We make pallet trucks for small and mid-sized warehouses and sell them through dealers. Customers now ask for a driverless pallet stacker that a person can also take over on foot.

1. Carry 1,600 kg at a load centre of 600 mm, and raise the forks to at least 3.2 m. The truck must itself limit load and speed at height.
2. Handle 800 x 1,200 mm pallets from the 800 mm side. Each has two passages 227 mm wide and 100 mm high, either side of a 145 mm middle block. The floor is open between the bottom boards.
3. With forks down, pass a door 2.8 m high. Stay within 900 mm of width, and within 2.3 m of length in driverless running.
4. Weigh no more than 1,500 kg with its battery, for mezzanine floors.
5. Travel at 6 km/h or more, and lift the rated load at 0.1 m/s or more.
6. Cross floor joints and steps of 10 mm.
7. Find its way by walls and racks, with nothing fitted to the building.
8. Meet ISO 3691-4. A stop button must be in reach from either side. The load must stay up if power or a supply line fails.
9. Work four hours between charges at 15 pallets an hour, each carried 60 m and raised 2 m on average, with an empty return. One person must be able to change the battery without a crane.
10. Dealers' mechanics must be able to replace wheels, seals, sensors and motors with hand tools and a workshop hoist.
11. We plan 150 trucks a year. Factory cost should stay under €40,000 each, with little spent on tooling.

The designer's answer:

**What the load asks of the truck**

1. Truck and load together are about 2,900 kg. The load is 15.7 kN, 725 mm ahead of the mast's middle, so the mast carries 15.7 x 0.725 = 11.4 kNm. I allow 5 kN on the drive wheel, to be confirmed on scales.

**Getting under the pallet and through the door**

2. Support legs run under the load. A counterbalanced truck with the load 0.75 m ahead of its front axle and its own weight 0.6 m behind would need 1,600 x 0.75 / 0.6 = 2,000 kg, over the mass limit. The open floor between the bottom boards lets legs and forks enter together.

3. Each fork is 180 wide and lies over a leg 127 wide. The forks measure 560 over both, with tops 90 above the floor. That leaves 10 under the pallet's deck, and 27.5 and 19.5 beside the blocks.

4. A fork is a bent 6.35 channel in S355 with two 15.88 bars inside, deepened toward the root. Just beyond the heel, 7.85 kN x 586 mm on a section modulus of about 36,800 mm³ gives 125 MPa. The milled heel has a radius of 20, so its corner lies in plain metal; the peak there is estimated at 200 MPa, still to be tested.

5. The legs are solid bar, 127 x 60.3. With about 9.4 kN on each bogie, 861 ahead of the front wall, bending is about 105 MPa. Each leg ends in a two-roller bogie. It rocks ±12°, so one roller can stand 23 over the other at a step. A single roller would put the whole 9.4 kN on the edge of every floor joint.

6. The mast has two stages. A single stage for 3.2 m would stand well over the 2.8 m door. This one closes at 2,505. Each rail is a 101.6 channel with a modulus of 53.4 cm³: 5.7 kNm / 53.4 cm³ = 107 MPa, and about 117 where a 6 mm screw hole weakens a flange. Carriage rollers 470 apart take 11.4 / 0.47 / 2 = 12 kN each.

**Raising the load and keeping it up**

7. Two rams stand outside the rails. A central ram would need its own depth behind the carriage and lengthen the truck. The rams lift the inner mast by 1,750, and two leaf chains double that to 3,500.

8. The rams need (2 x 1,765 + 145) kg x 9.81 = 36 kN, or 38 kN with friction. Two 38.1 bores give that at 167 bar; relief at 190 bar gives 43 kN. A rod 31.75 thick and 1.8 m free buckles at 32 kN if pinned at both ends. Load per rod is 19 kN, or 21.7 at relief, so a 150 stop tube keeps piston and gland apart and guides the rod as a built-in end.

9. A seat valve holds the load without power, and a burst valve in each ram's foot holds it if a hose fails. A pressure sensor and a draw-wire height sensor let the pump controller limit height and speed by the load.

**One wheel that drives, steers and brakes**

10. The traction motor stands upright on the steering ring and turns with it, so its leads need only a loop for ±90°. Gears of 17:59 and 6:42 give 24.3 to 1.
   - Rolling at 2 % needs 569 N x 0.115 m = 65 Nm; the drive gives 120.
   - Starting at 0.4 m/s² needs 200 Nm; peak is 400, though grip limits it to about 290.
   - The 30 mm shaft sees 5 kN x 34.5 mm at its first bearing, plus 2.5 kN x 115 mm when the wheel is pushed sideways to its limit of grip. That is 460 Nm, or 174 MPa, so the shaft is quenched and tempered 42CrMo4.

11. Turning the wheel at standstill needs about 5 kN x 0.7 x 0.03 m = 105 Nm. A 400 W motor with a 35:1 gear and a 17:96 ring gives 200. The slewing ring sits on a pad faced after welding, because the chassis distorts.

12. A swivel castor without springs stands opposite the drive wheel, since a sprung one would let a raised load lean. The price is upkeep: one of its five shims comes out for each 2 mm that the drive wheel wears.

**Seeing, stopping and handing over**

13. The navigation lidar looks out at 2.28 m from a steel gantry, above people and most floor stock. A safety scanner looks out between skirt and guard, so the truck travels tiller first. Camera, load scanner and fork-tip sensors watch the pallet.

14. Stop buttons sit on both gantry uprights and on the body. Two channels open two contactors in series and set the spring brake. By hand, the truck drives only with the tiller between 12° and 58°; a spring stands it up when released.

**Power, and cables to a moving carriage**

15. The battery is lead-acid, 24 V 250 Ah. Lithium would save mass that the limit doesn't demand, at a higher price. The battery rolls out sideways on six rollers.

16. Power cables pass the bulkhead to fuse, contactors and controllers, away from charging gas. Two sensor cables run over a sheave to the carriage. A sprung slider with 12 of travel down and 33 up takes up chain stretch. Hoses run under the battery floor to the rams.

**Making 150 a year**

- Chassis, gantry, skirt and carriage: laser- or plasma-cut plate and sawn bar, welded. This asks for flat parts and simple bends.
- Rails: sawn mast channel.
- Large covers: thermoformed ABS with draft and routed edges. Injection moulds would not pay back.
- Inspection plate and pivot cover: printed ASA.
- Gear housing: sand-cast ductile iron with one core.
- Gears: turned and hobbed. Pistons, glands, pins and stubs: turned.
- Bought: motors, brake, bevel set, slewing ring, wheels, power pack, chains, controllers, sensors and tiller head.

**Assembly and service**

1. Weld, then face the slewing pad and drill the plate with it; coat with fits masked.
2. Fit the bogies. Nest carriage and masts, hoist the mast on and bolt it from the empty battery bay with eight M16.
3. Fit castor, controllers and power pack.
4. Fit the slewing ring, bring the gearbox up from below, then add ring gear and motors from above.
5. Fit gantry, battery, covers, tiller, skirt and guard.

For service, guard and tiller come off before the rear cover, which two screws hold. The drive wheel comes off with five bolts. A ram comes out with the inner mast propped up.

**Check against the brief**

| Need | Verdict |
|---|---|
| 1,600 kg at 600 mm | To be tested; stresses above, but fatigue at welds, screw holes and the drive shaft's shoulder must still be worked out |
| Forks at 3.2 m | Met: 3,590 |
| Limits at height | To be tested; the load table needs tilt tests, and less than 1,600 kg may be allowed at the top |
| Pallet | Size met: 10 free above the forks, 19.5 or more beside; to be tested for aim in driverless entry, and with the pallet pressed home |
| Door 2.8 m | Met: 2,505 |
| Width 900 | Met: 818 over screw heads |
| Length 2.3 m | Met: 2,086 with the tiller upright |
| Mass 1,500 kg | To be tested; estimate 1,300 |
| 6 km/h | To be tested; 7.1 at rated motor speed, but brake tests must set the speed allowed |
| Lift 0.1 m/s | To be tested; rated 0.13, which takes 2.5 of the pack's 3.2 kW |
| 10 mm steps | To be tested with a run-up; 20 clear under the legs. Not met from rest under load: the leading rollers need 2 x 4.7 x 0.84 = 7.9 kN of push, and grip gives 2.5; ask the buyer whether a run-up will do |
| Navigation | To be tested; the mast hides part of the view ahead |
| ISO 3691-4 | Not met yet: a stop field matched to the brake is missing; the rest is to be tested |
| Stop buttons | Met: one on each side, 1,335 up, on uprights 103 in from the truck's sides |
| Load held | To be tested, with valves fitted for both failures |
| Four hours | To be tested; about 2.9 kWh needed (1.1 to lift, 1.2 to travel, 0.6 for electronics), 6 x 0.8 = 4.8 usable; 15 pallets an hour leave 240 s a trip, still to be timed |
| Battery change | To be tested; 250 kg on rollers; the trolley to take it, 183 high, isn't in the model yet |
| Dealer service | To be tested |
| €40,000 | Not costed, nor are forming moulds, casting pattern and jigs; all must be priced before release; served by welded plate, formed covers, lead-acid and bought units |

Weak spots, with what stays open:
- The safety scanner covers only tiller-first travel, so fork-first moves must be slow and in a controlled area; the buyer must say whether warehouses can keep people out of it. In driverless running the safety controller, which reads the safety encoder, must set the brake above 0.3 m/s in these moves, a limit the program doesn't have yet; a 3 m approach then takes 10 s.
- Only one wheel brakes. With 2.5 kN of grip, 2,900 kg needs about 2.3 m to stop from 2 m/s. Before release, driverless or on foot, brake tests at rated load, with the drive wheel worn to its next shim, must set the scanner's stop field and the top speeds, including that by hand. The model still lacks these settings.
- The fork heel's radius reaches 14 ahead of the backrest, so the edge of a pallet pressed home rests on it, up to 5.6 above the fork. Before release the backrest must move 14 forward, and the load's moments be worked out anew.
- There is no free lift: the mast rises by half the fork's lift from the start.
- Facing the pad on a whole chassis needs a boring mill or a portable head.

design.py (build123d, millimetres) builds the pieces and their assembly, and ends with product, the parts list, where each made piece names the folder of its shop programs. Its other words: bodies: what moves as one, the first standing still; joins: how the copies of a body hold; joints: a tree, each at 0 in the pose drawn; stops: copies that meet at the end of a range; couples: gears, screws, belts and cables; rolls: how it runs on the floor; springs: their two ends; cables: drawn only; order: each copy with the way it comes from, and how far; show: about six seconds of the product at work; along: threaded on before the wire is fixed; carries: the load of its use; yearly: how many are made in a year; spec: the ratings, loads, sizes and flows of such a product; drives: what moves each axis; tools: tool points with their payload. Part 1 of 7:

FILE: design.py
"""Driverless pallet stacker, 1600 kg. x runs across the truck, y toward the fork tips, z up from the floor."""
import math
from functools import cache, partial

from build123d import *


# Stock plate
T2, T3, T5, T6, T8, T10, T13, T16, T19, T25 = 1.9, 3.04, 4.76, 6.35, 7.94, 9.53, 12.7, 15.88, 19.05, 25.4
EDGE_BREAK = 0.5  # cut edges are dressed so far by hand, with flap disc and brush, before bending, welding and coating; they are drawn square
PITCH = {3: 0.5, 4: 0.7, 5: 0.8, 6: 1, 8: 1.25, 10: 1.5, 12: 1.75, 16: 2}
CLEARANCE = {3: 3.4, 4: 4.5, 5: 5.5, 6: 6.6, 8: 9, 10: 11, 12: 13.5, 16: 17.5}
CLINCH = {4: (5.4, 7.9, 2), 5: (6.4, 8.7, 2), 6: (8.7, 11, 4)}  # hole, body and height of a self-clinching nut
SIDES = (1, -1)
UP, DOWN, RIGHT, LEFT, AHEAD, BACK = (0, 0, 1), (0, 0, -1), (1, 0, 0), (-1, 0, 0), (0, 1, 0), (0, -1, 0)
ON, UNDER = (Align.CENTER, Align.CENTER, Align.MIN), (Align.CENTER, Align.CENTER, Align.MAX)
CUT = Mode.SUBTRACT

# Battery box
HALF_WIDTH = 400
BAY_HALF = HALF_WIDTH - T8
SILL, BAY_TOP, BAY_REAR, BAY_FRONT = 28, 862, -493, -68
WINDOW_Y, WINDOW_W, WINDOW_Z0, WINDOW_Z1 = -281, 210, 151, 801
WINDOW_SILL_R = 12  # the mast's moment passes round the window's lower corners
PANEL_TOP, PANEL_LOCK, PANEL_GAP = 763, (-365, 737), 1
PANEL_TABS, PANEL_TAB_W, LOCK_DEPTH, KEEPER_LAP, KEEPER_Z = [WINDOW_Y + s * 75 for s in SIDES], 36, 14, 6, 740
BULKHEAD_Y, BRIDGE_Z = -420, 845
BATTERY, FLOOR_FRONT = (740, 206, 538), -162  # a spanner reaches the mast's lower bolts ahead of the floor
BED_ROLLER_D, BED_SPINDLE, BED_XS, BED_LENGTH, BED_H, BED_FLARE = 30, 10, [108 * (k - 2.5) for k in range(6)], 690, 55, (45, 7)
BED_Z = WINDOW_Z0 + 2 + BED_ROLLER_D / 2
BATTERY_Z, BATTERY_STOP_H = BED_Z + BED_ROLLER_D / 2, 57.15
BAY_VENTS = [(100 * k, 848) for k in range(-3, 1)] + [(320, 848)]
BATTERY_STOP_X, BATTERY_STOP_HOLES = (BATTERY[0] + T16) / 2 + 1, (-30, 30)
HOSE_Y, HOSE_Z, HOSE_HOLE, STAY_Z = -297, 105, 30, 645
HOSE_WAYS, DECK_WAY, DECK_HOLE, HARNESS_HOLE = (60, 368), (75, -560), 70, 20
GROMMET_AT, GROMMET_HOLE, CONDUIT_HOLE = (115, 790), 50, 42

# Drive bay: the side plates lean in
LEAN, SIDE_FOOT_X, SIDE_FOOT_Z, SIDE_REAR = 1.75, 390, 25, -671
DECK_Z = 311  # underside of the drive plate
DECK_TOP = DECK_Z + T16
SLEW_HOLE, SLEW_PAD_D, SLEW_PAD_H, SLEW_OUTER_H = 172, 228, 3, 18  # the slewing ring's pad, as faced after welding
SLEW_Z = DECK_Z - SLEW_PAD_H
BOW_Y, BOW_ANGLE = 270, 17.5  # centre and half angle of the rear wall's and the guard's arcs
WALL_R, WALL_HALF, GUARD_R, GUARD_HALF = 1050, 343, 1063, 390
GUARD_Z0, GUARD_Z1, GUARD_HUMP = 200, 268, 333
GUARD_SCREW_ANGLE, GUARD_SCREW_Z, GUARD_END_SCREW = 4.4, 258, (-688, 226)
SKIRT_R, SKIRT_Y, SKIRT_ANGLE, SKIRT_HALF, SKIRT_Z0, SKIRT_Z1 = 540, -351, 41, 397, 25, 155
SKIRT_LUGS, LUG_LENGTH, LUG_HOLE = (-15, -7, 7, 15), 38, 22
WALL_TIE_Y, WALL_TIE_TOP, SKIRT_END_SCREW = -688, 70, (-681, 64)
SCANNER_Y, SCANNER_Z, SCANNER_GAP = -818, 50, 104
SCANNER_HOLES = [(sx * 32, sy * 32) for sx in SIDES for sy in SIDES]
CASTOR_AT, CASTOR_TOP, CASTOR_TRAIL, CASTOR_D = (262, -555), 190, 40, 150
CASTOR_HOLES = [(sx * 52, sy * 38) for sx in SIDES for sy in SIDES]
CASTOR_PLATE, CASTOR_SHIMS = (134, 104, 12), 5
STOOL_Z = CASTOR_TOP + CASTOR_SHIMS * T2

# Legs and forks
LEG_X, LEG_W, LEG_H, LEG_Z, LEG_END, LEG_TIP = 190, 127, 60.325, 20, 620, 875
LEG_TOP = LEG_Z + LEG_H
BOGIE_Y, BOGIE_Z, BOGIE_PIN, BOGIE_GAP = 748, 50, 20, 77
ROLLER_D, ROLLER_W, ROLLER_OFFSET, AXLE_END = 85, 70, 55, 16
BOGIE_STOP, BOGIE_STOP_D, BOGIE_ROCK = 29, 12, 12  # the stop pin's lever and size; rocked so far, one roller stands 23 over the other
FORK_LENGTH, FORK_W, FORK_Z0, FORK_Z1, FORK_BEND = 1150, 180, 36, 90, 9.5
TOE_LENGTH, TOE_Z, TOE_R, TOE_EYE_Z = 165, 58, 43, 70
HEEL_D, HEEL_H, HEEL_TOE, HEEL_R, HEEL_TUNNEL, NOTCH_HALF, NOTCH_R = 36.5, 101.6, 57.15, 20, (147, 4.7625), 66.5, 9
ROOT_Z0, ROOT_LENGTH, ROOT_TAPER, BAR_TOP = 22, 200, 420, FORK_Z1 - T6 - FORK_BEND  # of the bars inside the forks

# Mast
RAIL_DEPTH, RAIL_FLANGE, RAIL_WALL = 101.6, 44.45, 12.7
OUTER_X, OUTER_REAR, OUTER_Z0, OUTER_TOP = 348, -88, 40, 2362
OUTER_Y = OUTER_REAR + RAIL_DEPTH / 2
INNER_X, INNER_Y, INNER_Z0, MAST_TOP = 299, OUTER_Y + 4, 84, 2505
INNER_TOP = MAST_TOP - T25
FRONT_WALL_Y = OUTER_REAR - T25
TIE_H, TIE_ZS, TIE_HOLES, TIE_BOLT_Z, SOCKET_HOLE = 101.6, (LEG_TOP, 720), (-300, -100, 100, 300), 38, 38
BOLT_SLEEVE, LOCK_WASHER = 20, 3.4  # under the mast's bolts
UPPER_TIE_Z, UPPER_TIE_H, TIE_SCREW = 2062, 88.9, (279, 2088)
TOP_TIE_D, TOP_TIE_H = 31.75, 57.15
INNER_TIE_ZS, MAST_ROLLER_ZS, CARRIAGE_ROLLER_ZS = (100, 500), (112, 580), (130, 600)
GUIDE_D, GUIDE_W, GUIDE_BORE, GUIDE_PLAY, STUB_SPIGOT = 75.4, 25, 35, 0.4, 25  # the roller passes the narrowest rail that is rolled, 75.7
GUIDE_ROOM, GUIDE_GAP = OUTER_X - RAIL_WALL - INNER_X, 3.4  # from a stub's shoulder to the web that it faces, and from its tyre
STUB_COLLAR, PAD_D, PAD_H, PAD_SHANK, PAD_KEY = GUIDE_ROOM - GUIDE_GAP - GUIDE_W, 28, 8, 20, 8
GUSSET_YS, GUSSET_W, GUSSET_H = (INNER_Y - (RAIL_DEPTH - T13) / 2, -2), 45, 112
RELIEF_BAR = 190  # the oil's highest pressure: both rams then push 43 kN
STROKE, STOP_TUBE = 1750, 150  # the forks rise twice as far
RAM_X, RAM_Y, BARREL_D, BORE_D, ROD_D = 373, -42, 47.625, 38.1, 31.75
RAM_HEAD_Z, RAM_HEAD_H, GLAND_DEPTH, GLAND_THREAD, PISTON_H, RAM_BASE_H = 2366, 48, 26, 42, 44, 36
PISTON_Z = RAM_HEAD_Z + RAM_HEAD_H - GLAND_DEPTH - STROKE - STOP_TUBE - PISTON_H
RAM_SEAT_Z = PISTON_Z - RAM_BASE_H
RAM_SPIGOT, RAM_SOCKET, RAM_THROAT, RAM_FOOT_D, RAM_FOOT_H, VALVE_SEAL = 8, 10, 18, 25, T19 + 5, 1.5
PILOT_D, PILOT_H, PISTON_STUD, STUD_H = 20, 12, 16, 36  # on the piston's top
RAM_GUARD_Z, RAM_GUARD_H, RAM_GUARD_HOLES, RAM_GUARD_Y = 402, 654, (-272, 0, 272), OUTER_REAR + RAIL_DEPTH - RAIL_WALL / 2
STRAP_Z, STRAP_H, JAW_Z, JAW_BOLT, JAW_SEAT = 1258, 115, 2350, 29.5, 20
CHAIN_X, CHAIN_REAR, CHAIN_R, CHAIN_D, PULLEY_Z, PULLEY_W = 213, OUTER_REAR - 16, 37.5, 11, 2432, 34
PULLEY_Y = CHAIN_REAR + CHAIN_R
ANCHOR_LIFTS, ANCHOR_STUD, CLEVIS_H = (12, 66), 149, 26  # the clevises stand so far over tie and lug: their nuts take up 3 % of the chain
SHEAVE_X, SHEAVE_Y, SHEAVE_Z, SHEAVE_R, SHEAVE_W, SHEAVE_GROOVE = -131, -106, 2428, 43, 30, 7
CLAMP_Z, CLAMP_D, CLAMP_POST, SHEAVE_KEEPER = 2335, 16, 19.05, (52.5, 135)  # the keeper's radius and angle
HEAD_HALF, FLAG_HOLES, DRAW_WIRE_AT, DRUM_CASE = 402, (-62, -44), (-262, -166), 88
FLAG_Y, FLAG_W, FLAG_Z, TONGUE_HOLES = -39.5, 25, MAST_TOP - T25 / 2, (-77, -96)
MESH_Z0, MESH_PITCH, MESH_SPACING, MESH_WIRE, MESH_ROD, MESH_HALF = 890, 15, 74, 2, 3, 338
MESH_Y, MESH_STRIP, MESH_STRIP_ZS = OUTER_REAR - T3 / 2, 24, (MESH_Z0, 2135)
MESH_PATH = [(MESH_Y, 880), (MESH_Y, 1963), (MESH_Y - 32, 1995), (MESH_Y - 32, 2177), (MESH_Y - 59, 2214)]
MESH_FACE, MESH_SCREW_X, MESH_GAP_X = OUTER_REAR - T3 - MESH_WIRE, 326, -190
MESH_SCREW_ZS, BRACKET_ZS, SWITCH_Z = ([MESH_Z0 + MESH_PITCH * (k + 0.5) for k in rows] for rows in ((2, 6, 22, 42, 61), (8, 10), (28,)))
NOSE_AT, NOSE_D, NOSE_GAP, MESH_WINDOW_X = (281, SWITCH_Z[0] + MESH_PITCH / 2), 18, 4, 262  # of the mast switch

# Carriage
CARRIER_Y, CARRIER_HALF, CARRIER_TOP, CHEEK_Z0, CHEEK_TOP = 20, 400, 326, 90, 630
HEEL_Y = CARRIER_Y + T25
CHEEK_X = INNER_X - RAIL_WALL - GUIDE_ROOM
CHAIN_LUG_Z, YOKE_Z, YOKE_H = 260, 540, 88.9
BACKREST_Y, BACKREST_HALF, BACKREST_Z0, BACKREST_TOP = 88, 262, 110, 1650
BACKREST_HOLES = [(s * 170, z) for s in SIDES for z in (205, 295, YOKE_Z + YOKE_H / 2)]
CAMERA_Y, CAMERA_FEET = 46, (-24, 24)
CRADLE_Z, CRADLE_GAP, CRADLE_HOLES = 1553, 109, (32, 56)
LOAD_SWITCH_Z, JUNCTION_AT, ROOF_JUNCTION_AT = 66, (-40, YOKE_Z + YOKE_H / 2), (-100, -495)
PADDLE_Y, PADDLE_TRAVEL = BACKREST_Y + 12, 14

# Cable tensioner
TENSION_Y, SLIDER_H, SLIDER_LENGTH, SLIDER_DROP = -55, 25.4, 59, 12
SHOULDER_D, SHOULDER_YS, SHOULDER_LENGTHS = 10, (-25, 1), (120, 70)  # the first screw carries the spring, the second is the stop
TENSION_WIRE, TENSION_OUTER, TENSION_COILS, TENSION_FREE = 1.6, 15, 22, 112
SHOULDER_Z = YOKE_Z + CLAMP_POST
SLIDER_Z = SHOULDER_Z + SLIDER_DROP
TENSION_FITTED, SLIDER_RISE = (length - SLIDER_DROP - SLIDER_H for length in SHOULDER_LENGTHS)

# Drive unit
STEER_X, STEER_Y, WHEEL_D, WHEEL_W, WHEEL_PCD = -225, -585, 230, 75, 80
AXLE_Z = WHEEL_D / 2
GEAR_MODULE, PINION_TEETH, WHEEL_TEETH, BEVEL_RATIO, BACKLASH = 2, 17, 59, 7, 0.15
LAY_X = GEAR_MODULE * (PINION_TEETH + WHEEL_TEETH) / 2
RING_MODULE, RING_TEETH, RING_Z, RING_H = 2.5, 96, 329, 18
STEER_CENTRES = RING_MODULE * (RING_TEETH + PINION_TEETH) / 2
STEER_ANGLE, SENSOR_ANGLE = 5 * 360 / RING_TEETH, 35 * 360 / RING_TEETH
STEER_LUGS, SENSOR_LUGS, LUG_R, STEER_FLANGE_Z = (-75, 0, 75), (-85, 85), 52, 355
RIM_X, NOSE_X, DRUM_R, DRUM_BORE, COVER_PCD = 110, 15, 82, 136, 150
SEAL_X, BEARING_X, CROWN_X, ROOM_X, END_BEARING_X = 18, 26, 43, 45, 104
PAN_Z, PAN_FLOOR, PAN_TOP, LAY_BEARING_Z, GEAR_Z, GEAR_H = 235, 244, 276, 194, 248, 18
LID_H, PINION_WELL, GEAR_HUB = 12, (44, 2), 10  # the lid is faced on both sides, and the well is milled into the pan's floor
LID_TOP = PAN_TOP + LID_H
LID_HOLES = [(LAY_X + 71 * math.cos(math.radians(a)), 71 * math.sin(math.radians(a))) for a in (-90, -30, 30, 90)] + [(-19, s * 32) for s in SIDES]
LID_DOWELS = [(LAY_X + 71 / 2, 71 * math.sin(math.radians(60))), (-37, 0)]
LID_PIN, LID_PIN_SEAT, DIAMOND_PLAY, DIAMOND_LAND = 6, 10, 0.05, 1  # of each pair of locating pins, the second is a diamond pin
NECK_RIBS, NECK_RIB_HALF, OIL_LEVEL, FILLER_X, FILLER_SPOT, DRAIN_R = (54, 102), 68, 254, 152, 18.5, 54
SLEW_INNER_PCD, SLEW_OUTER_PCD, MOTOR_PCD, BRAKE_PCD, STOP_R, STOP_ANGLE = 138, 200, 168, 106, 126, 98
MOTOR_Z, MOTOR_TOP, BRAKE_H, MOTOR_NOSE, MOTOR_SHAFT, STEER_SHAFT = RING_Z + RING_H, 570, 46, 44, 15, 14
STATOR_R, STATOR_ZS = 72, (385, 530)
KEY_X, KEY_LENGTH, SHIM, END_BEARING_W, STOP_PIN, BREATHER_ANGLE = 73, 56, 0.5, 15.25, 16, 11
LAY_BEARING, CLIP_GROOVE, SEAL_D, O_RING_LEAD, BORE_LEAD = (20, 47, 44), (49.5, 1.85), 50, 1, 0.5
CLIP_Z = LAY_BEARING_Z + LAY_BEARING[2] + SHIM
SLEW_BORE, SLEW_DOWEL, SPACER_SPIGOT, SPACER_PILOT = 112, 10, 12, 6
PINION_Z, PINION_WASHER_T, PINION_SCREW_DEPTH, PINION_SCREW_ROOM = RING_Z - 1, 1.5, 13, 26  # of the steering pinions
SHAFT_END = PINION_Z + 0.5 - STEER_FLANGE_Z  # short of the pinion's face, so that the washer clamps it

# Power pack and controllers
PUMP_X, PUMP_Y, PUMP_Z, PUMP_H, PUMP_BOLT, PUMP_MOUNT = 255, -500, 605, 90, 45, 12
HEAT_PLATE = (-352, 85, 570, 835)
HEAT_HOLES = [(x, z) for x in (-338, 70) for z in (585, 680)]
CONTROLLER, STEER_CONTROLLER, CONVERTER, CONTACTOR, FUSE, PLUG = (180, 130, 70), (140, 90, 48), (140, 90, 45), (84, 50, 62), (84, 36, 30), (130, 60, 34)
CONTROLLER_ATS, STEER_CONTROLLER_AT, CONVERTER_AT = [(-250, 762), (-50, 762)], (-15, 628), (60, 400)
CONTROLLER_SOCKETS, STEER_SOCKETS = [*((22 * k - 55, 38) for k in range(6)), (-55, 8), (55, 8)], [(20 * k, 22) for k in range(-2, 3)]
CONTACTOR_ATS, FUSE_AT, PLUG_AT, HORN_AT = [(130, 700), (130, 605)], (130, 652), (185, 825), (60, 505)
STOP_BOX, STOP_BOX_AT, STOP_SOCKETS = (140, 80, 30), (-170, 520), [(20 * k, y) for y in (18, -18) for k in range(-2, 3)]
LOAD_SENSOR_AT, PUMP_TERMINALS = (-48, 18), (72, 95, 118)
BRANCH_FUSE_ATS = [(-10, 535), (-10, 485)]  # steering, control
MAIN_FUSE, FUSE_BOX, FUSE_BOX_AT = (84, 36, CONTACTOR[2]), (130, 60, 34), (-80, 420)

# Tiller
SWING_Y, SWING_RANGE, TILT_Y, TILT_Z, TILT_RANGE, TILT_PIN, TILT_STOP_R, TILLER_STOP = -712, 85, -728, 378, 70, 16, 20, 12
ARM_W, ARM_D, ARM_WALL, ARM_R, ARM_Z0, ARM_TOP = 63.5, 44.45, 2.1, 8, 415, 830
SPRING_R, SPRING_WIRE, SPRING_TURNS, SPRING_PITCH, SPRING_LEGS, SPRING_LEAN, SPRING_CRANK = 26, 5.9, 6, 6.3, (75, 47), 18, 12
ARM_Y = TILT_Y + 1.6
SPINDLE_TOP, POST_Z0, POST_TOP, POST_PCD, FORK_EAR_X = 336, 220, 320, 90, 23
SPINDLE_BEARING, POST_SPIGOT = (30, 55, 13), 68
SWING_STOP_R, SWING_LUG_W, FLANGE_R, COLLAR_Z = 51, 18, 41, POST_Z0 - 19
SWING_STOP_ANGLE = SWING_RANGE + math.degrees(math.asin((SWING_LUG_W + TILLER_STOP) / 2 / SWING_STOP_R))
TILT_SENSOR_X, TILT_SENSOR_Z, TILT_SENSOR_HOLES, TILT_SENSOR_SET = -18, 492, (-12, 12), 2  # its slots let it be set so far either way
EAR_R, LOBE_R, LOBE_GAP, DRIVE_ZONE = 30, 34, 1, (12, 58)  # the truck drives between these tilts
DAMPER_D, DAMPER_H, DAMPER_FLANGE, DAMPER_FLANGE_T, DAMPER_SQUARE = 52.4, 11.2, 57, 1.6, 10  # a disc damper of size 57 slows the arm's return
DAMPER_PCD, DAMPER_LUG, DAMPER_ANGLE, DAMPER_ROOM = 68, 12, 115, 1
DOG_ANGLE, DOG_SCREW, DOG_WELL, DOG_HOLE = 225, 4, 11, 3  # a dog-point screw in each fork ear locks the tilt pin
HEAD_HOLE_ZS, PIVOT_COVER_X, PIVOT_COVER_Z, PIVOT_COVER_LIP = (ARM_TOP - 35, ARM_TOP - 15), 4, 455, 16
# height over the arm's end, half width, rear, front, corner radius
YOKE_ROWS = [(0, ARM_W / 2, -22, 22, 8), (25, 32, -21, 26, 9), (55, 34, -17, 35, 12), (88, 45, -9, 49, 15), (122, 80, 1, 65, 19), (152, 125, 9, 75, 21), (186, 167, 15, 79, 22), (220, 189, 18, 76, 21), (250, 197, 22, 70, 19), (278, 196, 26, 62, 16)]
YOKE_SEAM = [(28, 155, 16), (50, 197, 20), (146, 203, 45), (178, 256, 30), (204, 272), (204, 330)]

# Gantry
POST_X, POST_REAR, POST_FRONT, POST_BEND_Z, POST_BEND_R, POST_LEAN = 297, -535, -444, 1655, 1000, 18.5
GANTRY_Z0, GANTRY_TOP = BRIDGE_Z + T13, 2024
POST_SLOT_Z, POST_SLOT_W, POST_TIE_HOLE, POST_SCREW_AT = 1616, 34, (-496, 939), (-527, 1192)
FOOT_HOLES = [(243, -512), (243, -464)]
CONSOLE_Z0, CONSOLE_Z1, CONSOLE_Y, CONSOLE_BACK = 1283, 1507, -604, -448
CONSOLE_HALF, CONSOLE_Z = POST_X - T10, (CONSOLE_Z0 + CONSOLE_Z1) / 2
SCREEN_X, SCREEN = -168, (162, 118)
VENT_AT, VENT_SLOTS, VENT_W, VENT_SWIRL = (88, 1435), 11, 4.5, [(17, 0), (31, -14), (42, -34)]  # radius and angle along a slot
SERVICE_AT, SERVICE_HOLE = (-15, -550), 24
SCREEN_STUDS = [(SCREEN_X + sx * 92, CONSOLE_Z + sz * 50) for sx in SIDES for sz in SIDES]
STOP_AT, RESET_AT, BUTTON_HOLE = (-548, 1335), (-525, 1451), 22.5
BUTTON_PLATE_D = 56
BACK_HOLES = [(x, z) for x in (-250, 0, 250) for z in (CONSOLE_Z0 + 24, CONSOLE_Z1 - 24)]
COMPUTER, SAFETY_UNIT, COMPUTER_X, SAFETY_X = (190, 120, 58), (120, 100, 72), -10, 165
COMPUTER_SOCKETS, SAFETY_SOCKETS = [(x, 0) for x in (-50, -20, 10, 40)], [(x, y) for x in (-30, -10, 10, 30) for y in (-30, 0, 30)]
BOARD, BOARD_X, BOARD_STANDOFF = (120, 90), -215, 8
KIT_FUSES, KIT_FUSES_X, KIT_SOCKETS = (110, 44, 40), -130, [(x, y) for x in (-24, -8, 8, 24) for y in (-9, 9)]  # it stands on end
BOARD_HOLES = [(sx * (BOARD[0] / 2 - 5), sy * (BOARD[1] / 2 - 5)) for sx in SIDES for sy in SIDES]
ROOF_Z = GANTRY_TOP + T6
HOOD_TOP, HOOD_WALL, LIDAR_Y = 2132, 3, -480
LIDAR_COLLAR, HOOD_HOLE, HOOD_GAP = 10, 24, 1.5  # the hood sits on the lidar's posts, with its rim clear of the roof plate
LIDAR_HOLES = [(sx * 38, LIDAR_Y + sy * 24) for sx in SIDES for sy in SIDES]
BRACE_X, BRACE_REAR, BRACE_H, BRACE_FLANGE = -196, -385, 80, 56
BRACE_AT, BRACE_GAP, BRACE_SLOT, BRACE_SHOULDER = (-238, 2088), 5, 20, 30  # the brace rides on a shoulder screw, clear of the mast's tie
RADIO_CASE, RADIO_AT = (84, 36, 30), (0, -548)  # under the plastic hood, outside the steel console
LAMP_X, LAMP_POST_Y, LAMP_TOP, LAMP_FEET, LAMP_LOW_Z = -200, -588, 2144, (-14, 14), 2074
HARNESS_AT, CONSOLE_WAY, ROOF_WAY, HOOD_WAY = (292, -433), (255, -490), (158, -490), (-90, -447)

# Covers
COVER_WALL, COVER_Z0, COVER_FRONT, TRIM_TILT = 4, 270, -490, 16
# x; y of the low band; height of its crease; y of the scoop low down, half way and at the top; height of the top
COVER_RIBS = [(0, -789, 306, -608, -628, -608, 913), (70, -787, 312, -612, -628, -608, 913), (140, -780, 327, -641, -628, -608, 913), (210, -768, 339, -666, -628, -608, 913), (270, -752, 356, -684, -628, -608, 913), (315, -738, 378, -698, -628, -608, 913), (352, -719, 408, -700, -651, -605, 908), (375, -682, 446, -674, -636, -570, 902), (391, -633, 466, -626, -596, -513, 893), (409, -560, 470, -553, -528, -470, 887)]
DASH_Y, DASH_Z, DASH_TILT, DASH_DEPTH, DASH_WALL = -621.5, 800, 5.7, 20, 3.6
DASH_RIM, DASH_RIBS = [(228, -64, 70), (286, 79, 30)], (52, 142)
DASH_KEY, DASH_METER = (101, 10), (193, 12)
COVER_SCREW, KNOB_AT, TONGUE_AT = (298, 872), (245, -548), (270, 283)
COVER_NOTCH = [(52, -634, 356, 10), (62, -688, 336, 10), (100, -700, 336, 10), (117, -782, 319, 30), (176, -779, COVER_Z0 - 10)]
POST_NOTCH = (282, 303, -587)
BLISTER_AT, BLISTER = (-226, 533), (116, 208, 22)
MOTOR_ROOM, ROOM_RUN_OUT = 5, 10  # between the inspection plate and the motor, which turns with the steering
BLISTER_SCREWS = [(0, 124), (0, -124), *[(sx * 73, sz * 52) for sx in SIDES for sz in SIDES]]
LID_REAR, LID_FRONT, LID_HALF, LID_HIGH, LID_SLOPE, LID_DRAFT = -487, -99, 397, 913, 2.2, 8
HOOD_PLAN, HOOD_DRAFT = [(98, -592, 50), (140, -558, 60), (290, -545), (290, -393)], 13
HOOD_ARCH = [(148, HOOD_TOP, 130), (224, 2074, 150), (252, ROOF_Z - 30)]


# ---------------------------------------------------------------- Sketch and feature helpers
def polar(r, angle):
    return r * math.cos(math.radians(angle)), r * math.sin(math.radians(angle))


def circle_of(pcd, count, start=0):
    return [polar(pcd / 2, start + 360 * k / count) for k in range(count)]


def seat(x, y, z, way=UP):
    """A place whose z axis points the given way."""
    return Location(Plane((x, y, z), z_dir=way))


def side_x(z):
    """The inner face of a drive side at this height."""
    return SIDE_FOOT_X - (z - SIDE_FOOT_Z) * math.tan(math.radians(LEAN))


def on_bow(r, angle, z):
    """A place on one of the arcs round the truck's rear, facing outward."""
    x, y = polar(1, angle - 90)
    return seat(r * x, BOW_Y + r * y, z, (x, y, 0))


def on_side(at, x):
    """The places on the right and on the left side, facing outward."""
    return [seat(s * x, *at, (s, 0, 0)) for s in SIDES]


def guard_seats(r, half):
    """Two places on the arc, and one on each end."""
    return [on_bow(r, s * GUARD_SCREW_ANGLE, GUARD_SCREW_Z) for s in SIDES] + on_side(GUARD_END_SCREW, half)


def outline(points):
    """The face inside the corners (x, y) or (x, y, radius)."""
    spans = []
    for a, b, c in zip(points[-1:] + points, points, points[1:] + points[:1]):
        p, r = Vector(b[:2]), b[2] if len(b) > 2 else 0
        u, v = (Vector(a[:2]) - p).normalized(), (Vector(c[:2]) - p).normalized()
        half = math.radians(u.get_angle(v)) / 2
        spans.append((p + u * r / math.tan(half), p + (u + v).normalized() * r * (1 / math.sin(half) - 1), p + v * r / math.tan(half)) if r else (p,))
    edges = []
    for span, following in zip(spans, spans[1:] + spans[:1]):
        if len(span) == 3:
            edges.append(Edge.make_three_point_arc(*span))
        if (following[0] - span[-1]).length > 1e-6:
            edges.append(Edge.make_line(span[-1], following[0]))
    face = Face(Wire(edges))
    return face if face.normal_at().Z > 0 else -face


def both(half):
    """The corners of a right half, and of its mirror image."""
    return half + [(-p[0], *p[1:]) for p in half[::-1] if p[0]]


def folded(points, t):
    """The section of a sheet whose middle runs through the points; a corner's third number is its inner radius."""
    ways = [(Vector(b[:2]) - Vector(a[:2])).normalized() for a, b in zip(points, points[1:])]
    left, right = [], []
    for p, u, v in zip(points, ways[:1] + ways, ways + ways[-1:]):
        across = Vector(-(u + v).Y, (u + v).X) * (t / 2 / (1 + u.dot(v)))
        for side, s in ((left, 1), (right, -1)):
            radius = (p[2] + t * (s * u.cross(v).Z < 0),) if len(p) > 2 else ()
            side.append((p[0] + s * across.X, p[1] + s * across.Y, *radius))
    return outline(left + right[::-1])


def bowed(radius, centre_y, angle, half, corner, end_y, t):
    """The plan of a rolled band: an arc round the rear, two corners and two ends that run ahead."""
    apex = centre_y - (radius - t / 2) / math.cos(math.radians(angle))
    x = half - t / 2
    y = apex + x * math.tan(math.radians(angle))
    return folded([(-x, end_y), (-x, y, corner), (0, apex, radius - t), (x, y, corner), (x, end_y)], t)


def hull(r0, r1, length):
    """Two circles on the x axis and the tangents between them."""
    angle = math.degrees(math.acos((r0 - r1) / length))
    (ax, ay), (bx, by) = polar(r0, angle), polar(r1, angle)
    return Face(Wire([Edge.make_three_point_arc((ax, ay), (-r0, 0), (ax, -ay)), Edge.make_line((ax, -ay), (length + bx, -by)), Edge.make_three_point_arc((length + bx, -by), (length + r1, 0), (length + bx, by)), Edge.make_line((length + bx, by), (ax, ay))]))


def stop_slot(r, start, end, pin):
    """A curved slot with 0.2 of play a side, whose ends stop a pin at these angles."""
    play = math.degrees(0.2 / r)
    return SlotArc(Edge.make_circle(r, start_angle=start + play, end_angle=end - play), pin + 0.4, mode=Mode.PRIVATE)


def teeth(module, count):
    """An involute gear of 20 degrees, with a tooth on the x axis."""
    pitch, pressure = module * count / 2, math.radians(20)
    base, root, tip = pitch * math.cos(pressure), pitch - 1.25 * module, pitch + module

    def half_angle(r):
        roll = math.acos(min(base / r, 1))
        return math.degrees((math.pi * module / 2 - BACKLASH) / (2 * pitch) + math.tan(pressure) - pressure - math.tan(roll) + roll)

    flank = [root + (tip - root) * k / 5 for k in range(6)]
    edges = []
    for k in range(count):
        mid, step = 360 * k / count, 360 / count
        rise, fall = [polar(r, mid - half_angle(r)) for r in flank], [polar(r, mid + half_angle(r)) for r in flank[::-1]]
        edges += [Edge.make_spline([Vector(p) for p in rise]), Edge.make_line(rise[-1], fall[0]), Edge.make_spline([Vector(p) for p in fall]), Edge.make_line(fall[-1], polar(root, mid + step - half_angle(root)))]
    return Face(Wire(edges))


def skin(net, wall=0.0):
    """A smooth face over a net of ribs, or the face that lies a wall's thickness from it."""

    def cut(line):
        return [line[0], *(a + (b - a) * f for k, (a, b) in enumerate(zip(line, line[1:])) for f in ((0.5,) if k in (0, len(line) - 2) else (0.25, 0.75))), line[-1]]

    def way(line, k):
        return sum(((b - a).normalized() for a, b in zip(line[max(k - 1, 0):k + 1], line[max(k - 1, 0) + 1:k + 2])), Vector())

    runs = [cut(run) for run in zip(*[cut(cut([Vector(p) for p in rib])) for rib in net])]
    knots = [0] * 3 + list(range(len(runs) - 2)) + [len(runs) - 3] * 3
    ribs = [[p + way(runs[j], i).cross(way(rib, j)).normalized() * wall for j, p in enumerate(rib)] for i, rib in enumerate(zip(*runs))]
    return Shell.make_loft([Wire([Edge.make_bspline(rib, knots, 3)]) for rib in ribs]).face()


def mirrored(ribs):
    return [[(-x, y, z) for x, y, z in rib] for rib in ribs[:0:-1]] + ribs


def turn(profile, mode=Mode.ADD):
    """Revolves the corners (r, z) about the z axis."""
    revolve(Plane.XZ * outline(profile), Axis.Z, mode=mode)


def block(x0, x1, y0, y1, z0, z1, mode=Mode.ADD):
    with Locations(((x0 + x1) / 2, (y0 + y1) / 2, (z0 + z1) / 2)):
        Box(abs(x1 - x0), abs(y1 - y0), abs(z1 - z0), mode=mode)


def boss(places, d, height):
    with Locations(*places):
        Cylinder(d / 2, height, align=ON)


def bore(places, d, depth):
    with Locations(*places):
        Cylinder(d / 2, depth, align=UNDER, mode=CUT)


def tap(places, d, depth):
    """Blind tapped holes, with their pilots three pitches deeper."""
    bore(places, d, depth)
    bore(places, round(d - PITCH[d], 1), depth + 3 * PITCH[d])


def sink(places, d, depth):
    """Countersunk holes for ISO 10642 screws."""
    bore(places, CLEARANCE[d], depth)
    with Locations(*places):
        Cone(d / 2, 1.12 * d, 0.62 * d, align=UNDER, mode=CUT)


def lead_in(places, d, width, angle=90):
    """Chamfers the mouths of bores."""
    with Locations(*places):
        Cone(d / 2 - width, d / 2 + width, 2 * width / math.tan(math.radians(angle / 2)), align=UNDER, mode=CUT)


def holes(points, d):
    with Locations(*points):
        Circle(d / 2, mode=CUT)


def windows(points, w, h, r):
    with Locations(*points):
        RectangleRounded(w, h, r, mode=CUT)


def ring(outside, inside, z0, z1):
    with BuildPart() as p:
        turn([(inside / 2, z0), (outside / 2, z0), (outside / 2, z1), (inside / 2, z1)])
    return p.part


def bar(w, h, length):
    """A sawn bar along x, about its middle, with its corner on the axis."""
    with BuildPart() as p:
        with BuildSketch(Plane.YZ):
            Rectangle(w, h, align=Align.MIN)
        extrude(amount=length / 2, both=True)
    return p.part


def pin_profile(d, z0, z1, edge=0.8):
    return [(0, z0), (d / 2 - edge, z0), (d / 2, z0 + edge), (d / 2, z1 - edge), (d / 2 - edge, z1), (0, z1)]


def turned(profile):
    with BuildPart() as p:
        turn(profile)
    return p.part


def hex_head(flats, height):
    with BuildPart(mode=Mode.PRIVATE) as p:
        with BuildSketch():
            RegularPolygon(flats / 2, 6, major_radius=False)
        extrude(amount=height)
    return p.part


def corners(size, count=4):
    """The fixing holes of a cased unit."""
    return [(sx * (size[0] / 2 - 8), sy * (size[1] / 2 - 10) * (count > 2)) for sx in SIDES for sy in SIDES[:count // 2]]


def shifted(points, at):
    return [(x + at[0], y + at[1]) for x, y in points]


# ---------------------------------------------------------------- Chassis weldment
def make_battery_side():
    with BuildPart() as p:
        with BuildSketch(Plane.YZ):
            add(outline([(BAY_REAR, SILL, 8), (-48, SILL, 10), (-26, 46, 6), (-26, 70, 4), (BAY_FRONT, 74, 4), (BAY_FRONT, BAY_TOP, 5), (BAY_REAR, BAY_TOP, 5)]))
            y0, y1 = WINDOW_Y - WINDOW_W / 2, WINDOW_Y + WINDOW_W / 2
            add(outline([(y0, WINDOW_Z0, WINDOW_SILL_R), (y1, WINDOW_Z0, WINDOW_SILL_R), (y1, WINDOW_Z1, 20), (y0, WINDOW_Z1, 20)]), mode=CUT)
            holes([(-368, 98), (-105, 63), (-86, 711)], 14)
        extrude(amount=T8)
    return p.part


def make_drive_side():
    """Drawn upright from its foot; its rear edge follows the cover."""
    edge = [(SIDE_REAR, 25, 5), (-506, 25, 8), (-506, 300, 10), (BULKHEAD_Y, 300), (BULKHEAD_Y, 857), (COVER_FRONT, 857, 5), (COVER_FRONT, 903, 8), (-550, 901, 28), (-604, 775, 700), (-648, 610, 600), (-667, 506, 8), (-660, 488, 8), (SIDE_REAR, 380, 400)]
    with BuildPart() as p:
        with BuildSketch(Plane.YZ):
            with Locations((0, -SIDE_FOOT_Z)):
                add(outline(edge))
            holes([(-506, 728 - SIDE_FOOT_Z)], 14)
            holes([(-533, 173 - SIDE_FOOT_Z)], 22)
        extrude(amount=T8)
    return p.part


def make_bulkhead():
    with BuildPart() as p:
        with BuildSketch(Plane.XZ):
            add(outline(both([(BAY_HALF, SILL), (BAY_HALF, BRIDGE_Z)])))
            holes([(PUMP_X + s * PUMP_BOLT, PUMP_Z) for s in SIDES], CLEARANCE[10])
            holes(HEAT_HOLES, 8)
            holes([*shifted(corners(CONVERTER, 2), CONVERTER_AT), *(q for at in CONTACTOR_ATS for q in shifted(corners(CONTACTOR, 2), at)), *(q for at in BRANCH_FUSE_ATS for q in shifted(corners(FUSE, 2), at)), *shifted(corners(STOP_BOX, 2), STOP_BOX_AT), HORN_AT], 6)
            holes(shifted(corners(MAIN_FUSE, 2), FUSE_AT) + shifted(corners(FUSE_BOX, 2), FUSE_BOX_AT), 6)
            holes([(x, TIE_ZS[0] + TIE_BOLT_Z) for x in TIE_HOLES], SOCKET_HOLE)  # a socket reaches the mast's lower bolts
            holes([GROMMET_AT], GROMMET_HOLE)
            holes([(s * HOSE_WAYS[0], HOSE_Z) for s in SIDES], HOSE_HOLE)
        extrude(amount=T8)
    return p.part


def make_front_wall():
    with BuildPart() as p:
        with BuildSketch(Plane.XZ):
            add(outline(both([(BAY_HALF, SILL), (BAY_HALF, BAY_TOP)])))
            with Locations(*[(s * LEG_X, LEG_TOP) for s in SIDES]):
                Rectangle(LEG_W + 0.4, 2 * LEG_H, align=(Align.CENTER, Align.MAX), mode=CUT)
            holes([(x, z + TIE_BOLT_Z) for x in TIE_HOLES for z in TIE_ZS], CLEARANCE[16])
            holes([(s * HOSE_WAYS[1], HOSE_Z) for s in SIDES], HOSE_HOLE)
            holes(shifted(corners(PLUG, 2), PLUG_AT), 6)
            windows(BAY_VENTS, 70, 12, 5)  # they let the charging gas out
        extrude(amount=T10)
    return p.part


def make_battery_floor():
    with BuildPart() as p:
        with BuildSketch():
            add(outline(both([(BAY_HALF, BULKHEAD_Y + T8), (BAY_HALF, FLOOR_FRONT)])))
            holes([(x, WINDOW_Y) for x in (-216, 0, 216)], 40)
            holes([(s * BATTERY_STOP_X, WINDOW_Y + y) for s in SIDES for y in BATTERY_STOP_HOLES], 8)
            with Locations(*[(s * BAY_HALF, y) for s in SIDES for y in PANEL_TABS]):
                Rectangle(2 * T3 + 1, PANEL_TAB_W + 1, mode=CUT)
        extrude(amount=T8)
    return p.part


def make_battery_guide():
    """Its face lies on y = 0 and its ends flare to lead the battery in; the rollers' spindles drop into its slots."""
    (run, rise), x = BED_FLARE, BED_LENGTH / 2
    with BuildPart() as p:
        with BuildSketch():
            add(folded([(-x, T6 / 2 + rise), (run - x, T6 / 2, 9), (x - run, T6 / 2, 9), (x, T6 / 2 + rise)], T6))
        extrude(amount=BED_H)
        with BuildSketch(Plane.XZ):
            with Locations(*[(x, BED_Z - WINDOW_Z0 - BED_SPINDLE / 2) for x in BED_XS]):
                SlotOverall(2 * BED_H, BED_SPINDLE + 0.4, rotation=90, align=(Align.MIN, Align.CENTER))
        extrude(amount=-T6, mode=CUT)
    return p.part


def make_battery_roller():
    shell, end = WINDOW_W / 2 - 3, WINDOW_W / 2 + T6
    half = [(BED_ROLLER_D / 2, shell, 2), (8, shell), (8, shell + 2.5), (BED_SPINDLE / 2, shell + 2.5), (BED_SPINDLE / 2, end), (0, end)]
    return turned([(r, -z, *rest) for r, z, *rest in half[::-1]] + half)


def make_rear_battery_stay():
    return bar(25.4, 12.7, 600)


def make_battery_stay():  # keeps the battery upright in braking
    return bar(50.8, 12.7, 600)


def make_battery_stop():
    """One at each end locks the battery; with it and the panel off, the battery rolls out through the window."""
    with BuildPart() as p:
        Box(T16, 96, BATTERY_STOP_H, align=ON)
        bore([(0, y, BATTERY_STOP_H) for y in BATTERY_STOP_HOLES], CLEARANCE[8], BATTERY_STOP_H)
    return p.part


def make_leg():
    with BuildPart() as p:
        with BuildSketch(Plane.XZ):
            Rectangle(LEG_W, LEG_H, align=(Align.CENTER, Align.MIN))
        extrude(amount=LEG_END - BULKHEAD_Y - T8)
    return p.part


def make_leg_web():
    """Ties a leg to the battery floor, so that the leg is built in at the front wall."""
    y0, y1, top = BULKHEAD_Y + T8, FRONT_WALL_Y - T10, WINDOW_Z0 - T8
    with BuildPart() as p:
        with BuildSketch(Plane.YZ):
            add(outline([(y0, LEG_TOP), (y1, LEG_TOP), (y1, top), (y0, top)]))
            holes([(HOSE_Y, HOSE_Z)], HOSE_HOLE)
        extrude(amount=T8 / 2, both=True)
    return p.part


def make_leg_cheek():
    """Drawn about the bogie pin."""
    y0, y1, z0, z1 = LEG_END - BOGIE_Y, LEG_TIP - BOGIE_Y, LEG_Z - BOGIE_Z, LEG_TOP - BOGIE_Z
    with BuildPart() as p:
        with BuildSketch(Plane.YZ):
            add(outline([(y0, z0), (40, z0, 60), (y1, z0 + 25), (y1, z1), (y0, z1)]))
            holes([(0, 0)], BOGIE_PIN)
            holes([(-BOGIE_STOP, 0)], BOGIE_STOP_D)
        extrude(amount=T16 / 2, both=True)
        bore([(0, 0, z1)], 6, z1)  # set screw
    return p.part


def make_leg_nose():
    return bar(19.05, 25.4, LEG_W - 2 * T16)


def steering_place(angle):
    return Pos(STEER_X, STEER_Y) * Rot(0, 0, angle) * Pos(STEER_CENTRES, 0)


def lug_points(angle, lugs):
    return [tuple((steering_place(angle) * Pos(*polar(LUG_R, a))).position)[:2] for a in lugs]


STEER_FEET = lug_points(STEER_ANGLE, STEER_LUGS) + lug_points(SENSOR_ANGLE, SENSOR_LUGS)


def swing_stops():
    return [polar(SWING_STOP_R, 90 + s * SWING_STOP_ANGLE) for s in SIDES]


def make_drive_plate():
    half = side_x(DECK_TOP)
    with BuildPart() as p:
        with BuildSketch():
            add(outline(both([(70, -768, 20), (92, -738, 20), (240, -734, 300), (348, -708, 20), (half, -657), (half, BULKHEAD_Y)])))
            holes([(STEER_X, STEER_Y)], SLEW_HOLE)
            holes([(0, SWING_Y)], POST_SPIGOT + 1)
            holes([DECK_WAY], DECK_HOLE)  # hoses and cables
            holes(shifted(swing_stops(), (0, SWING_Y)), TILLER_STOP)
            holes(STEER_FEET, 8)
            holes([steering_place(a) for a in (STEER_ANGLE, SENSOR_ANGLE)], PINION_SCREW_ROOM)  # under the pinions' screws
            holes(shifted(circle_of(SLEW_OUTER_PCD, 2), (STEER_X, STEER_Y)), SLEW_DOWEL)
            holes(shifted([polar(STOP_R, s * STOP_ANGLE) for s in SIDES], (STEER_X, STEER_Y)), 8)
            holes(shifted(circle_of(POST_PCD, 4, 45), (0, SWING_Y)), 6)
        extrude(amount=T16)
        bore([(x, y, T16) for x, y in STEER_FEET], SPACER_SPIGOT, SPACER_PILOT + 0.5)
        sink([(x, y, T16) for x, y in shifted(circle_of(SLEW_OUTER_PCD, 8, 22.5), (STEER_X, STEER_Y))], 10, T16)
    return p.part


def make_slewing_pad():
    """Welded under the drive plate; once the chassis is welded it is faced flat within 0.1, and drilled with the plate."""
    with BuildPart() as p:
        with BuildSketch():
            Circle(SLEW_PAD_D / 2)
            holes([(0, 0)], SLEW_HOLE)
            holes(circle_of(SLEW_OUTER_PCD, 8, 22.5), CLEARANCE[10])
            holes(circle_of(SLEW_OUTER_PCD, 2), SLEW_DOWEL)
        extrude(amount=-SLEW_PAD_H)
    return p.part


def make_gear_guard():
    """Stands on the drive plate between the cover's tiller notch and the steering gears."""
    corner, length = (-54, -624), 152
    along = Vector(*polar(1, 45))
    start = Vector(corner) - along * length
    with BuildPart() as p:
        with BuildSketch():
            add(folded([(start.X, start.Y), (*corner, 4), (60, corner[1])], T3))
        extrude(amount=27)
        with BuildSketch(Plane(start, x_dir=along, z_dir=along.cross(Vector(UP)))):
            add(outline([(-5, 11), (108, 11), (144, 27), (144, 30), (-5, 30)]))
        extrude(amount=T3, both=True, mode=CUT)
    return p.part


def make_bridge():
    """Carries the gantry."""
    with BuildPart() as p:
        with BuildSketch():
            add(outline(both([(side_x(GANTRY_Z0), BULKHEAD_Y + T8), (side_x(GANTRY_Z0), -545), (325, -583, 15)])))
            holes([(s * x, y) for s in SIDES for x, y in FOOT_HOLES], 12)
            holes([HARNESS_AT], HARNESS_HOLE)
            windows([(0, -505)], 340, 90, 20)
        extrude(amount=T13)
    return p.part


def radial_cut(points, arc):
    """Cuts the corners (x, z) through a wall round the truck's rear, square to its arc."""
    loft([Plane.XZ.offset(r - BOW_Y) * outline([(x * r / math.sqrt(arc ** 2 - x * x), z) for x, z in points]) for r in (900, 1100)], ruled=True, mode=CUT)

def make_rear_wall():
    with BuildPart() as p:
        with BuildSketch():
            add(bowed(WALL_R, BOW_Y, BOW_ANGLE, WALL_HALF, 20, -655, T8))
        extrude(amount=DECK_Z - SILL)
        radial_cut(both([(65, -5), (65, 242 - SILL), (53, 254 - SILL)]), WALL_R)
        radial_cut([(STEER_X + sx * 22, AXLE_Z - WHEEL_PCD / 2 - SILL + sz * 22) for sx, sz in ((1, 1), (-1, 1), (-1, -1), (1, -1))], WALL_R)  # for the wheel bolts, at full lock
        radial_cut([(STEER_X + sx * 18, OIL_LEVEL - SILL + sz * 13) for sx, sz in ((1, 1), (-1, 1), (-1, -1), (1, -1))], WALL_R)  # for the oil filler, at the opposite lock
        bore([Pos(0, 0, -SILL) * p for p in guard_seats(WALL_R + 1, WALL_HALF)], 8, 12)
    return p.part


def make_wall_tie():
    length = side_x(WALL_TIE_TOP) - WALL_HALF
    with BuildPart() as p:
        add(bar(38.1, T13, length))
        tap([seat(s * length / 2, SKIRT_END_SCREW[0] - WALL_TIE_Y, SKIRT_END_SCREW[1] - WALL_TIE_TOP + T13, (s, 0, 0)) for s in SIDES], 6, 12)
    return p.part


def make_skirt_lug():
    with BuildPart() as p:
        with BuildSketch():
            add(outline(both([(18, 0), (18, -LUG_LENGTH, 12)])))
            holes([(0, -LUG_HOLE)], 10)
        extrude(amount=T13)
    return p.part


def make_castor_stool():
    with BuildPart() as p:
        with BuildSketch(Plane.XZ):
            add(folded([(-80, DECK_Z - STOOL_Z), (-80, T10 / 2, 15), (80, T10 / 2, 15), (80, DECK_Z - STOOL_Z)], T10))
        extrude(amount=70, both=True)
        bore([(x, y, T10) for x, y in CASTOR_HOLES], 10, T10)
    return p.part


DASH = Pos(0, DASH_Y, DASH_Z) * Rot(90 - DASH_TILT, 0, 0)  # the flat on the cover's outside


def on_dash(x, z, depth=0.0):
    return DASH * Pos(x, (z - DASH_Z) / math.cos(math.radians(DASH_TILT)), -depth)


def make_cover_tab():
    top, low = (on_dash(0, z, COVER_WALL + 0.4 + T3 / 2).position for z in (COVER_SCREW[1] + 9, BRIDGE_Z - T3 / 2))
    with BuildPart() as p:
        with BuildSketch(Plane.YZ):
            add(folded([(-555, BRIDGE_Z - T3 / 2), (low.Y, BRIDGE_Z - T3 / 2, 4), (top.Y, top.Z)], T3))
        extrude(amount=10, both=True)
        bore([on_dash(0, COVER_SCREW[1])], CLINCH[6][0], 12)
    return p.part


# ---------------------------------------------------------------- Skirt, guard and battery panels
def make_skirt():
    with BuildPart() as p:
        with BuildSketch():
            add(bowed(SKIRT_R, SKIRT_Y, SKIRT_ANGLE, SKIRT_HALF, 64, SIDE_REAR - 2, T8))
        extrude(amount=SKIRT_Z1 - SKIRT_Z0)
        with BuildSketch(Plane.XZ.offset(860)):
            with Locations((0, 118 - SKIRT_Z0)):
                SlotOverall(42, 24, rotation=90)
        extrude(amount=60, mode=CUT)
        bore([Pos(0, 0, -SKIRT_Z0) * place for place in on_side(SKIRT_END_SCREW, SKIRT_HALF)], CLEARANCE[6], T8)
    return p.part


def make_skirt_deck():
    with BuildPart() as p:
        with BuildSketch():
            with Locations((0, SKIRT_Y)):
                Circle(SKIRT_R - T8)
            with Locations((0, -715)):
                Rectangle(2 * 349, 200, align=(Align.CENTER, Align.MAX), mode=Mode.INTERSECT)
            holes([(0, BOW_Y)], 2 * WALL_R + 6)
            with Locations((0, SCANNER_Y - 55)):
                Rectangle(SCANNER_GAP + 2 * T5, 200, align=(Align.CENTER, Align.MIN), mode=CUT)
            holes([tuple(on_bow(WALL_R + LUG_HOLE, a, 0).position)[:2] for a in SKIRT_LUGS], CLEARANCE[10])
        extrude(amount=T5)
    return p.part


def make_scanner_cheek():
    top, deck = 212 - SCANNER_Z, SKIRT_Z1 - SCANNER_Z
    with BuildPart() as p:
        with BuildSketch(Plane.YZ):
            add(outline([(-50, -T5), (70, -T5), (70, top, 3), (26, top, 3), (26, deck, 5), (-50, deck)]))
        extrude(amount=T5 / 2, both=True)
    return p.part


def make_scanner_shelf():
    with BuildPart() as p:
        with BuildSketch():
            with Locations((0, 10)):
                Rectangle(SCANNER_GAP, 120)
            holes(SCANNER_HOLES, CLEARANCE[5])
        extrude(amount=-T5)
    return p.part


def make_guard():
    with BuildPart() as p:
        with BuildSketch():
            add(bowed(GUARD_R, BOW_Y, BOW_ANGLE, GUARD_HALF, 28, SIDE_REAR - 2, T5))
        extrude(amount=GUARD_HUMP - GUARD_Z0)
        for s in SIDES:
            radial_cut([(s * x, z - GUARD_Z0) for x, z in ((162, GUARD_Z1), (470, GUARD_Z1), (470, GUARD_HUMP + 10), (86, GUARD_HUMP + 10))], GUARD_R)
        radial_cut(both([(103, -10), (103, 224 - GUARD_Z0)]), GUARD_R)
        bore([Pos(0, 0, -GUARD_Z0) * p for p in guard_seats(GUARD_R + 1, GUARD_HALF)], CLEARANCE[8], 10)
    return p.part


def make_guard_spacer():
    return ring(15.875, 9.525, 0, GUARD_R - T5 - WALL_R - 0.05)


def make_guard_end_spacer():
    return ring(15.875, 9.525, 0, GUARD_HALF - T5 - WALL_HALF)


def make_battery_panel():
    """Its tabs stand in the floor and its lock holds it to a keeper; unlocked, it lifts out through the window."""
    with BuildPart() as p:
        with BuildSketch(Plane.YZ):
            with Locations((WINDOW_Y, WINDOW_Z0)):
                RectangleRounded(WINDOW_W - 2 * PANEL_GAP, PANEL_TOP - WINDOW_Z0, 3, align=(Align.CENTER, Align.MIN))
            with Locations(*[(y, WINDOW_Z0) for y in PANEL_TABS]):
                RectangleRounded(PANEL_TAB_W, 2 * T8, 3)
            holes([PANEL_LOCK], 16.5)
        extrude(amount=T3)
    return p.part


def make_panel_keeper():
    """Drawn from the window's edge on the side's inner face: the panel lies on its nose, and the lock's cam turns behind it."""
    with BuildPart() as p:
        with BuildSketch():
            add(outline([(0, -22), (0, 0), (-T3, 0), (-T3, KEEPER_LAP, 1), (-LOCK_DEPTH + 0.2, KEEPER_LAP, 3), (-LOCK_DEPTH + 0.2, -22, 3)]))
        extrude(amount=T13 / 2, both=True)
    return p.part


def make_panel_lock():
    return turned([(5.55, -LOCK_DEPTH + 0.1), (8, -LOCK_DEPTH + 0.1), (8, 0), (10, 0), (9.5, 3), (6.55, 3), (6.55, 0), (5.55, 0)])


def make_lock_plug():
    with BuildPart() as p:
        turn([(0, -LOCK_DEPTH), (5.5, -LOCK_DEPTH), (5.5, 0.05), (6.5, 0.05), (6.5, 3), (0, 3)])
        block(-3.5, 3.5, -3.5, 3.5, -LOCK_DEPTH - 2.8, -LOCK_DEPTH)
        block(-1, 1, -4, 4, 1, 3, CUT)
        bore([seat(0, 0, -LOCK_DEPTH - 2.8, DOWN)], 4, 10)
    return p.part


def make_lock_cam():
    """Drawn across x, and locked."""
    with BuildPart() as p:
        with BuildSketch(Plane.YZ):
            add(Rot(0, 0, 180) * hull(8, 6, 24))
            Rectangle(7.1, 7.1, mode=CUT)
        extrude(amount=1.5, both=True)
    return p.part


# ---------------------------------------------------------------- Load wheels and castor
BOGIE_PIN_PROFILE = pin_profile(BOGIE_PIN - 0.06, -LEG_W / 2, LEG_W / 2)
AXLE_HALF = [(9.995, BOGIE_GAP / 2 - 0.5), (9.5, BOGIE_GAP / 2), (AXLE_END / 2 + 0.02, BOGIE_GAP / 2), (AXLE_END / 2 + 0.02, BOGIE_GAP / 2 + T8 - 0.8), (7.2, BOGIE_GAP / 2 + T8), (0, BOGIE_GAP / 2 + T8)]
ROLLER_AXLE_PROFILE = [(r, -z) for r, z in AXLE_HALF[::-1]] + AXLE_HALF
ROLLER_DROP = ROLLER_D / 2 - BOGIE_Z


def make_bogie_plate():
    with BuildPart() as p:
        with BuildSketch(Plane.YZ):
            add(outline(both([(ROLLER_OFFSET + 22, ROLLER_DROP - 21, 20), (ROLLER_OFFSET + 22, 20, 26)])))
            holes([(s * ROLLER_OFFSET, ROLLER_DROP) for s in SIDES], AXLE_END)
            holes([(0, 0)], BOGIE_PIN)
            add(stop_slot(BOGIE_STOP, 180 - BOGIE_ROCK, 180 + BOGIE_ROCK, BOGIE_STOP_D), mode=CUT)
        extrude(amount=T8 / 2, both=True)
    return p.part


def make_bogie_pin():
    return turned(BOGIE_PIN_PROFILE)


def make_bogie_stop():
    """ISO 8735, with the thread that draws it."""
    with BuildPart() as p:
        turn(pin_profile(BOGIE_STOP_D + 0.02, -24, 0))
        bore([(0, 0, 0)], 6, 12)
    return p.part


def make_roller_axle():
    return turned(ROLLER_AXLE_PROFILE)


def make_load_roller():
    r, w = ROLLER_D / 2, ROLLER_W / 2
    return turned([(14.55, -w + 3), (24, -w + 3), (24, -w), (r, -w, 4), (r, w, 4), (24, w), (24, w - 3), (14.55, w - 3)])


def make_roller_sleeve():  # the roller's two inner rings and their spacer
    return ring(29, 20, -BOGIE_GAP / 2, BOGIE_GAP / 2)
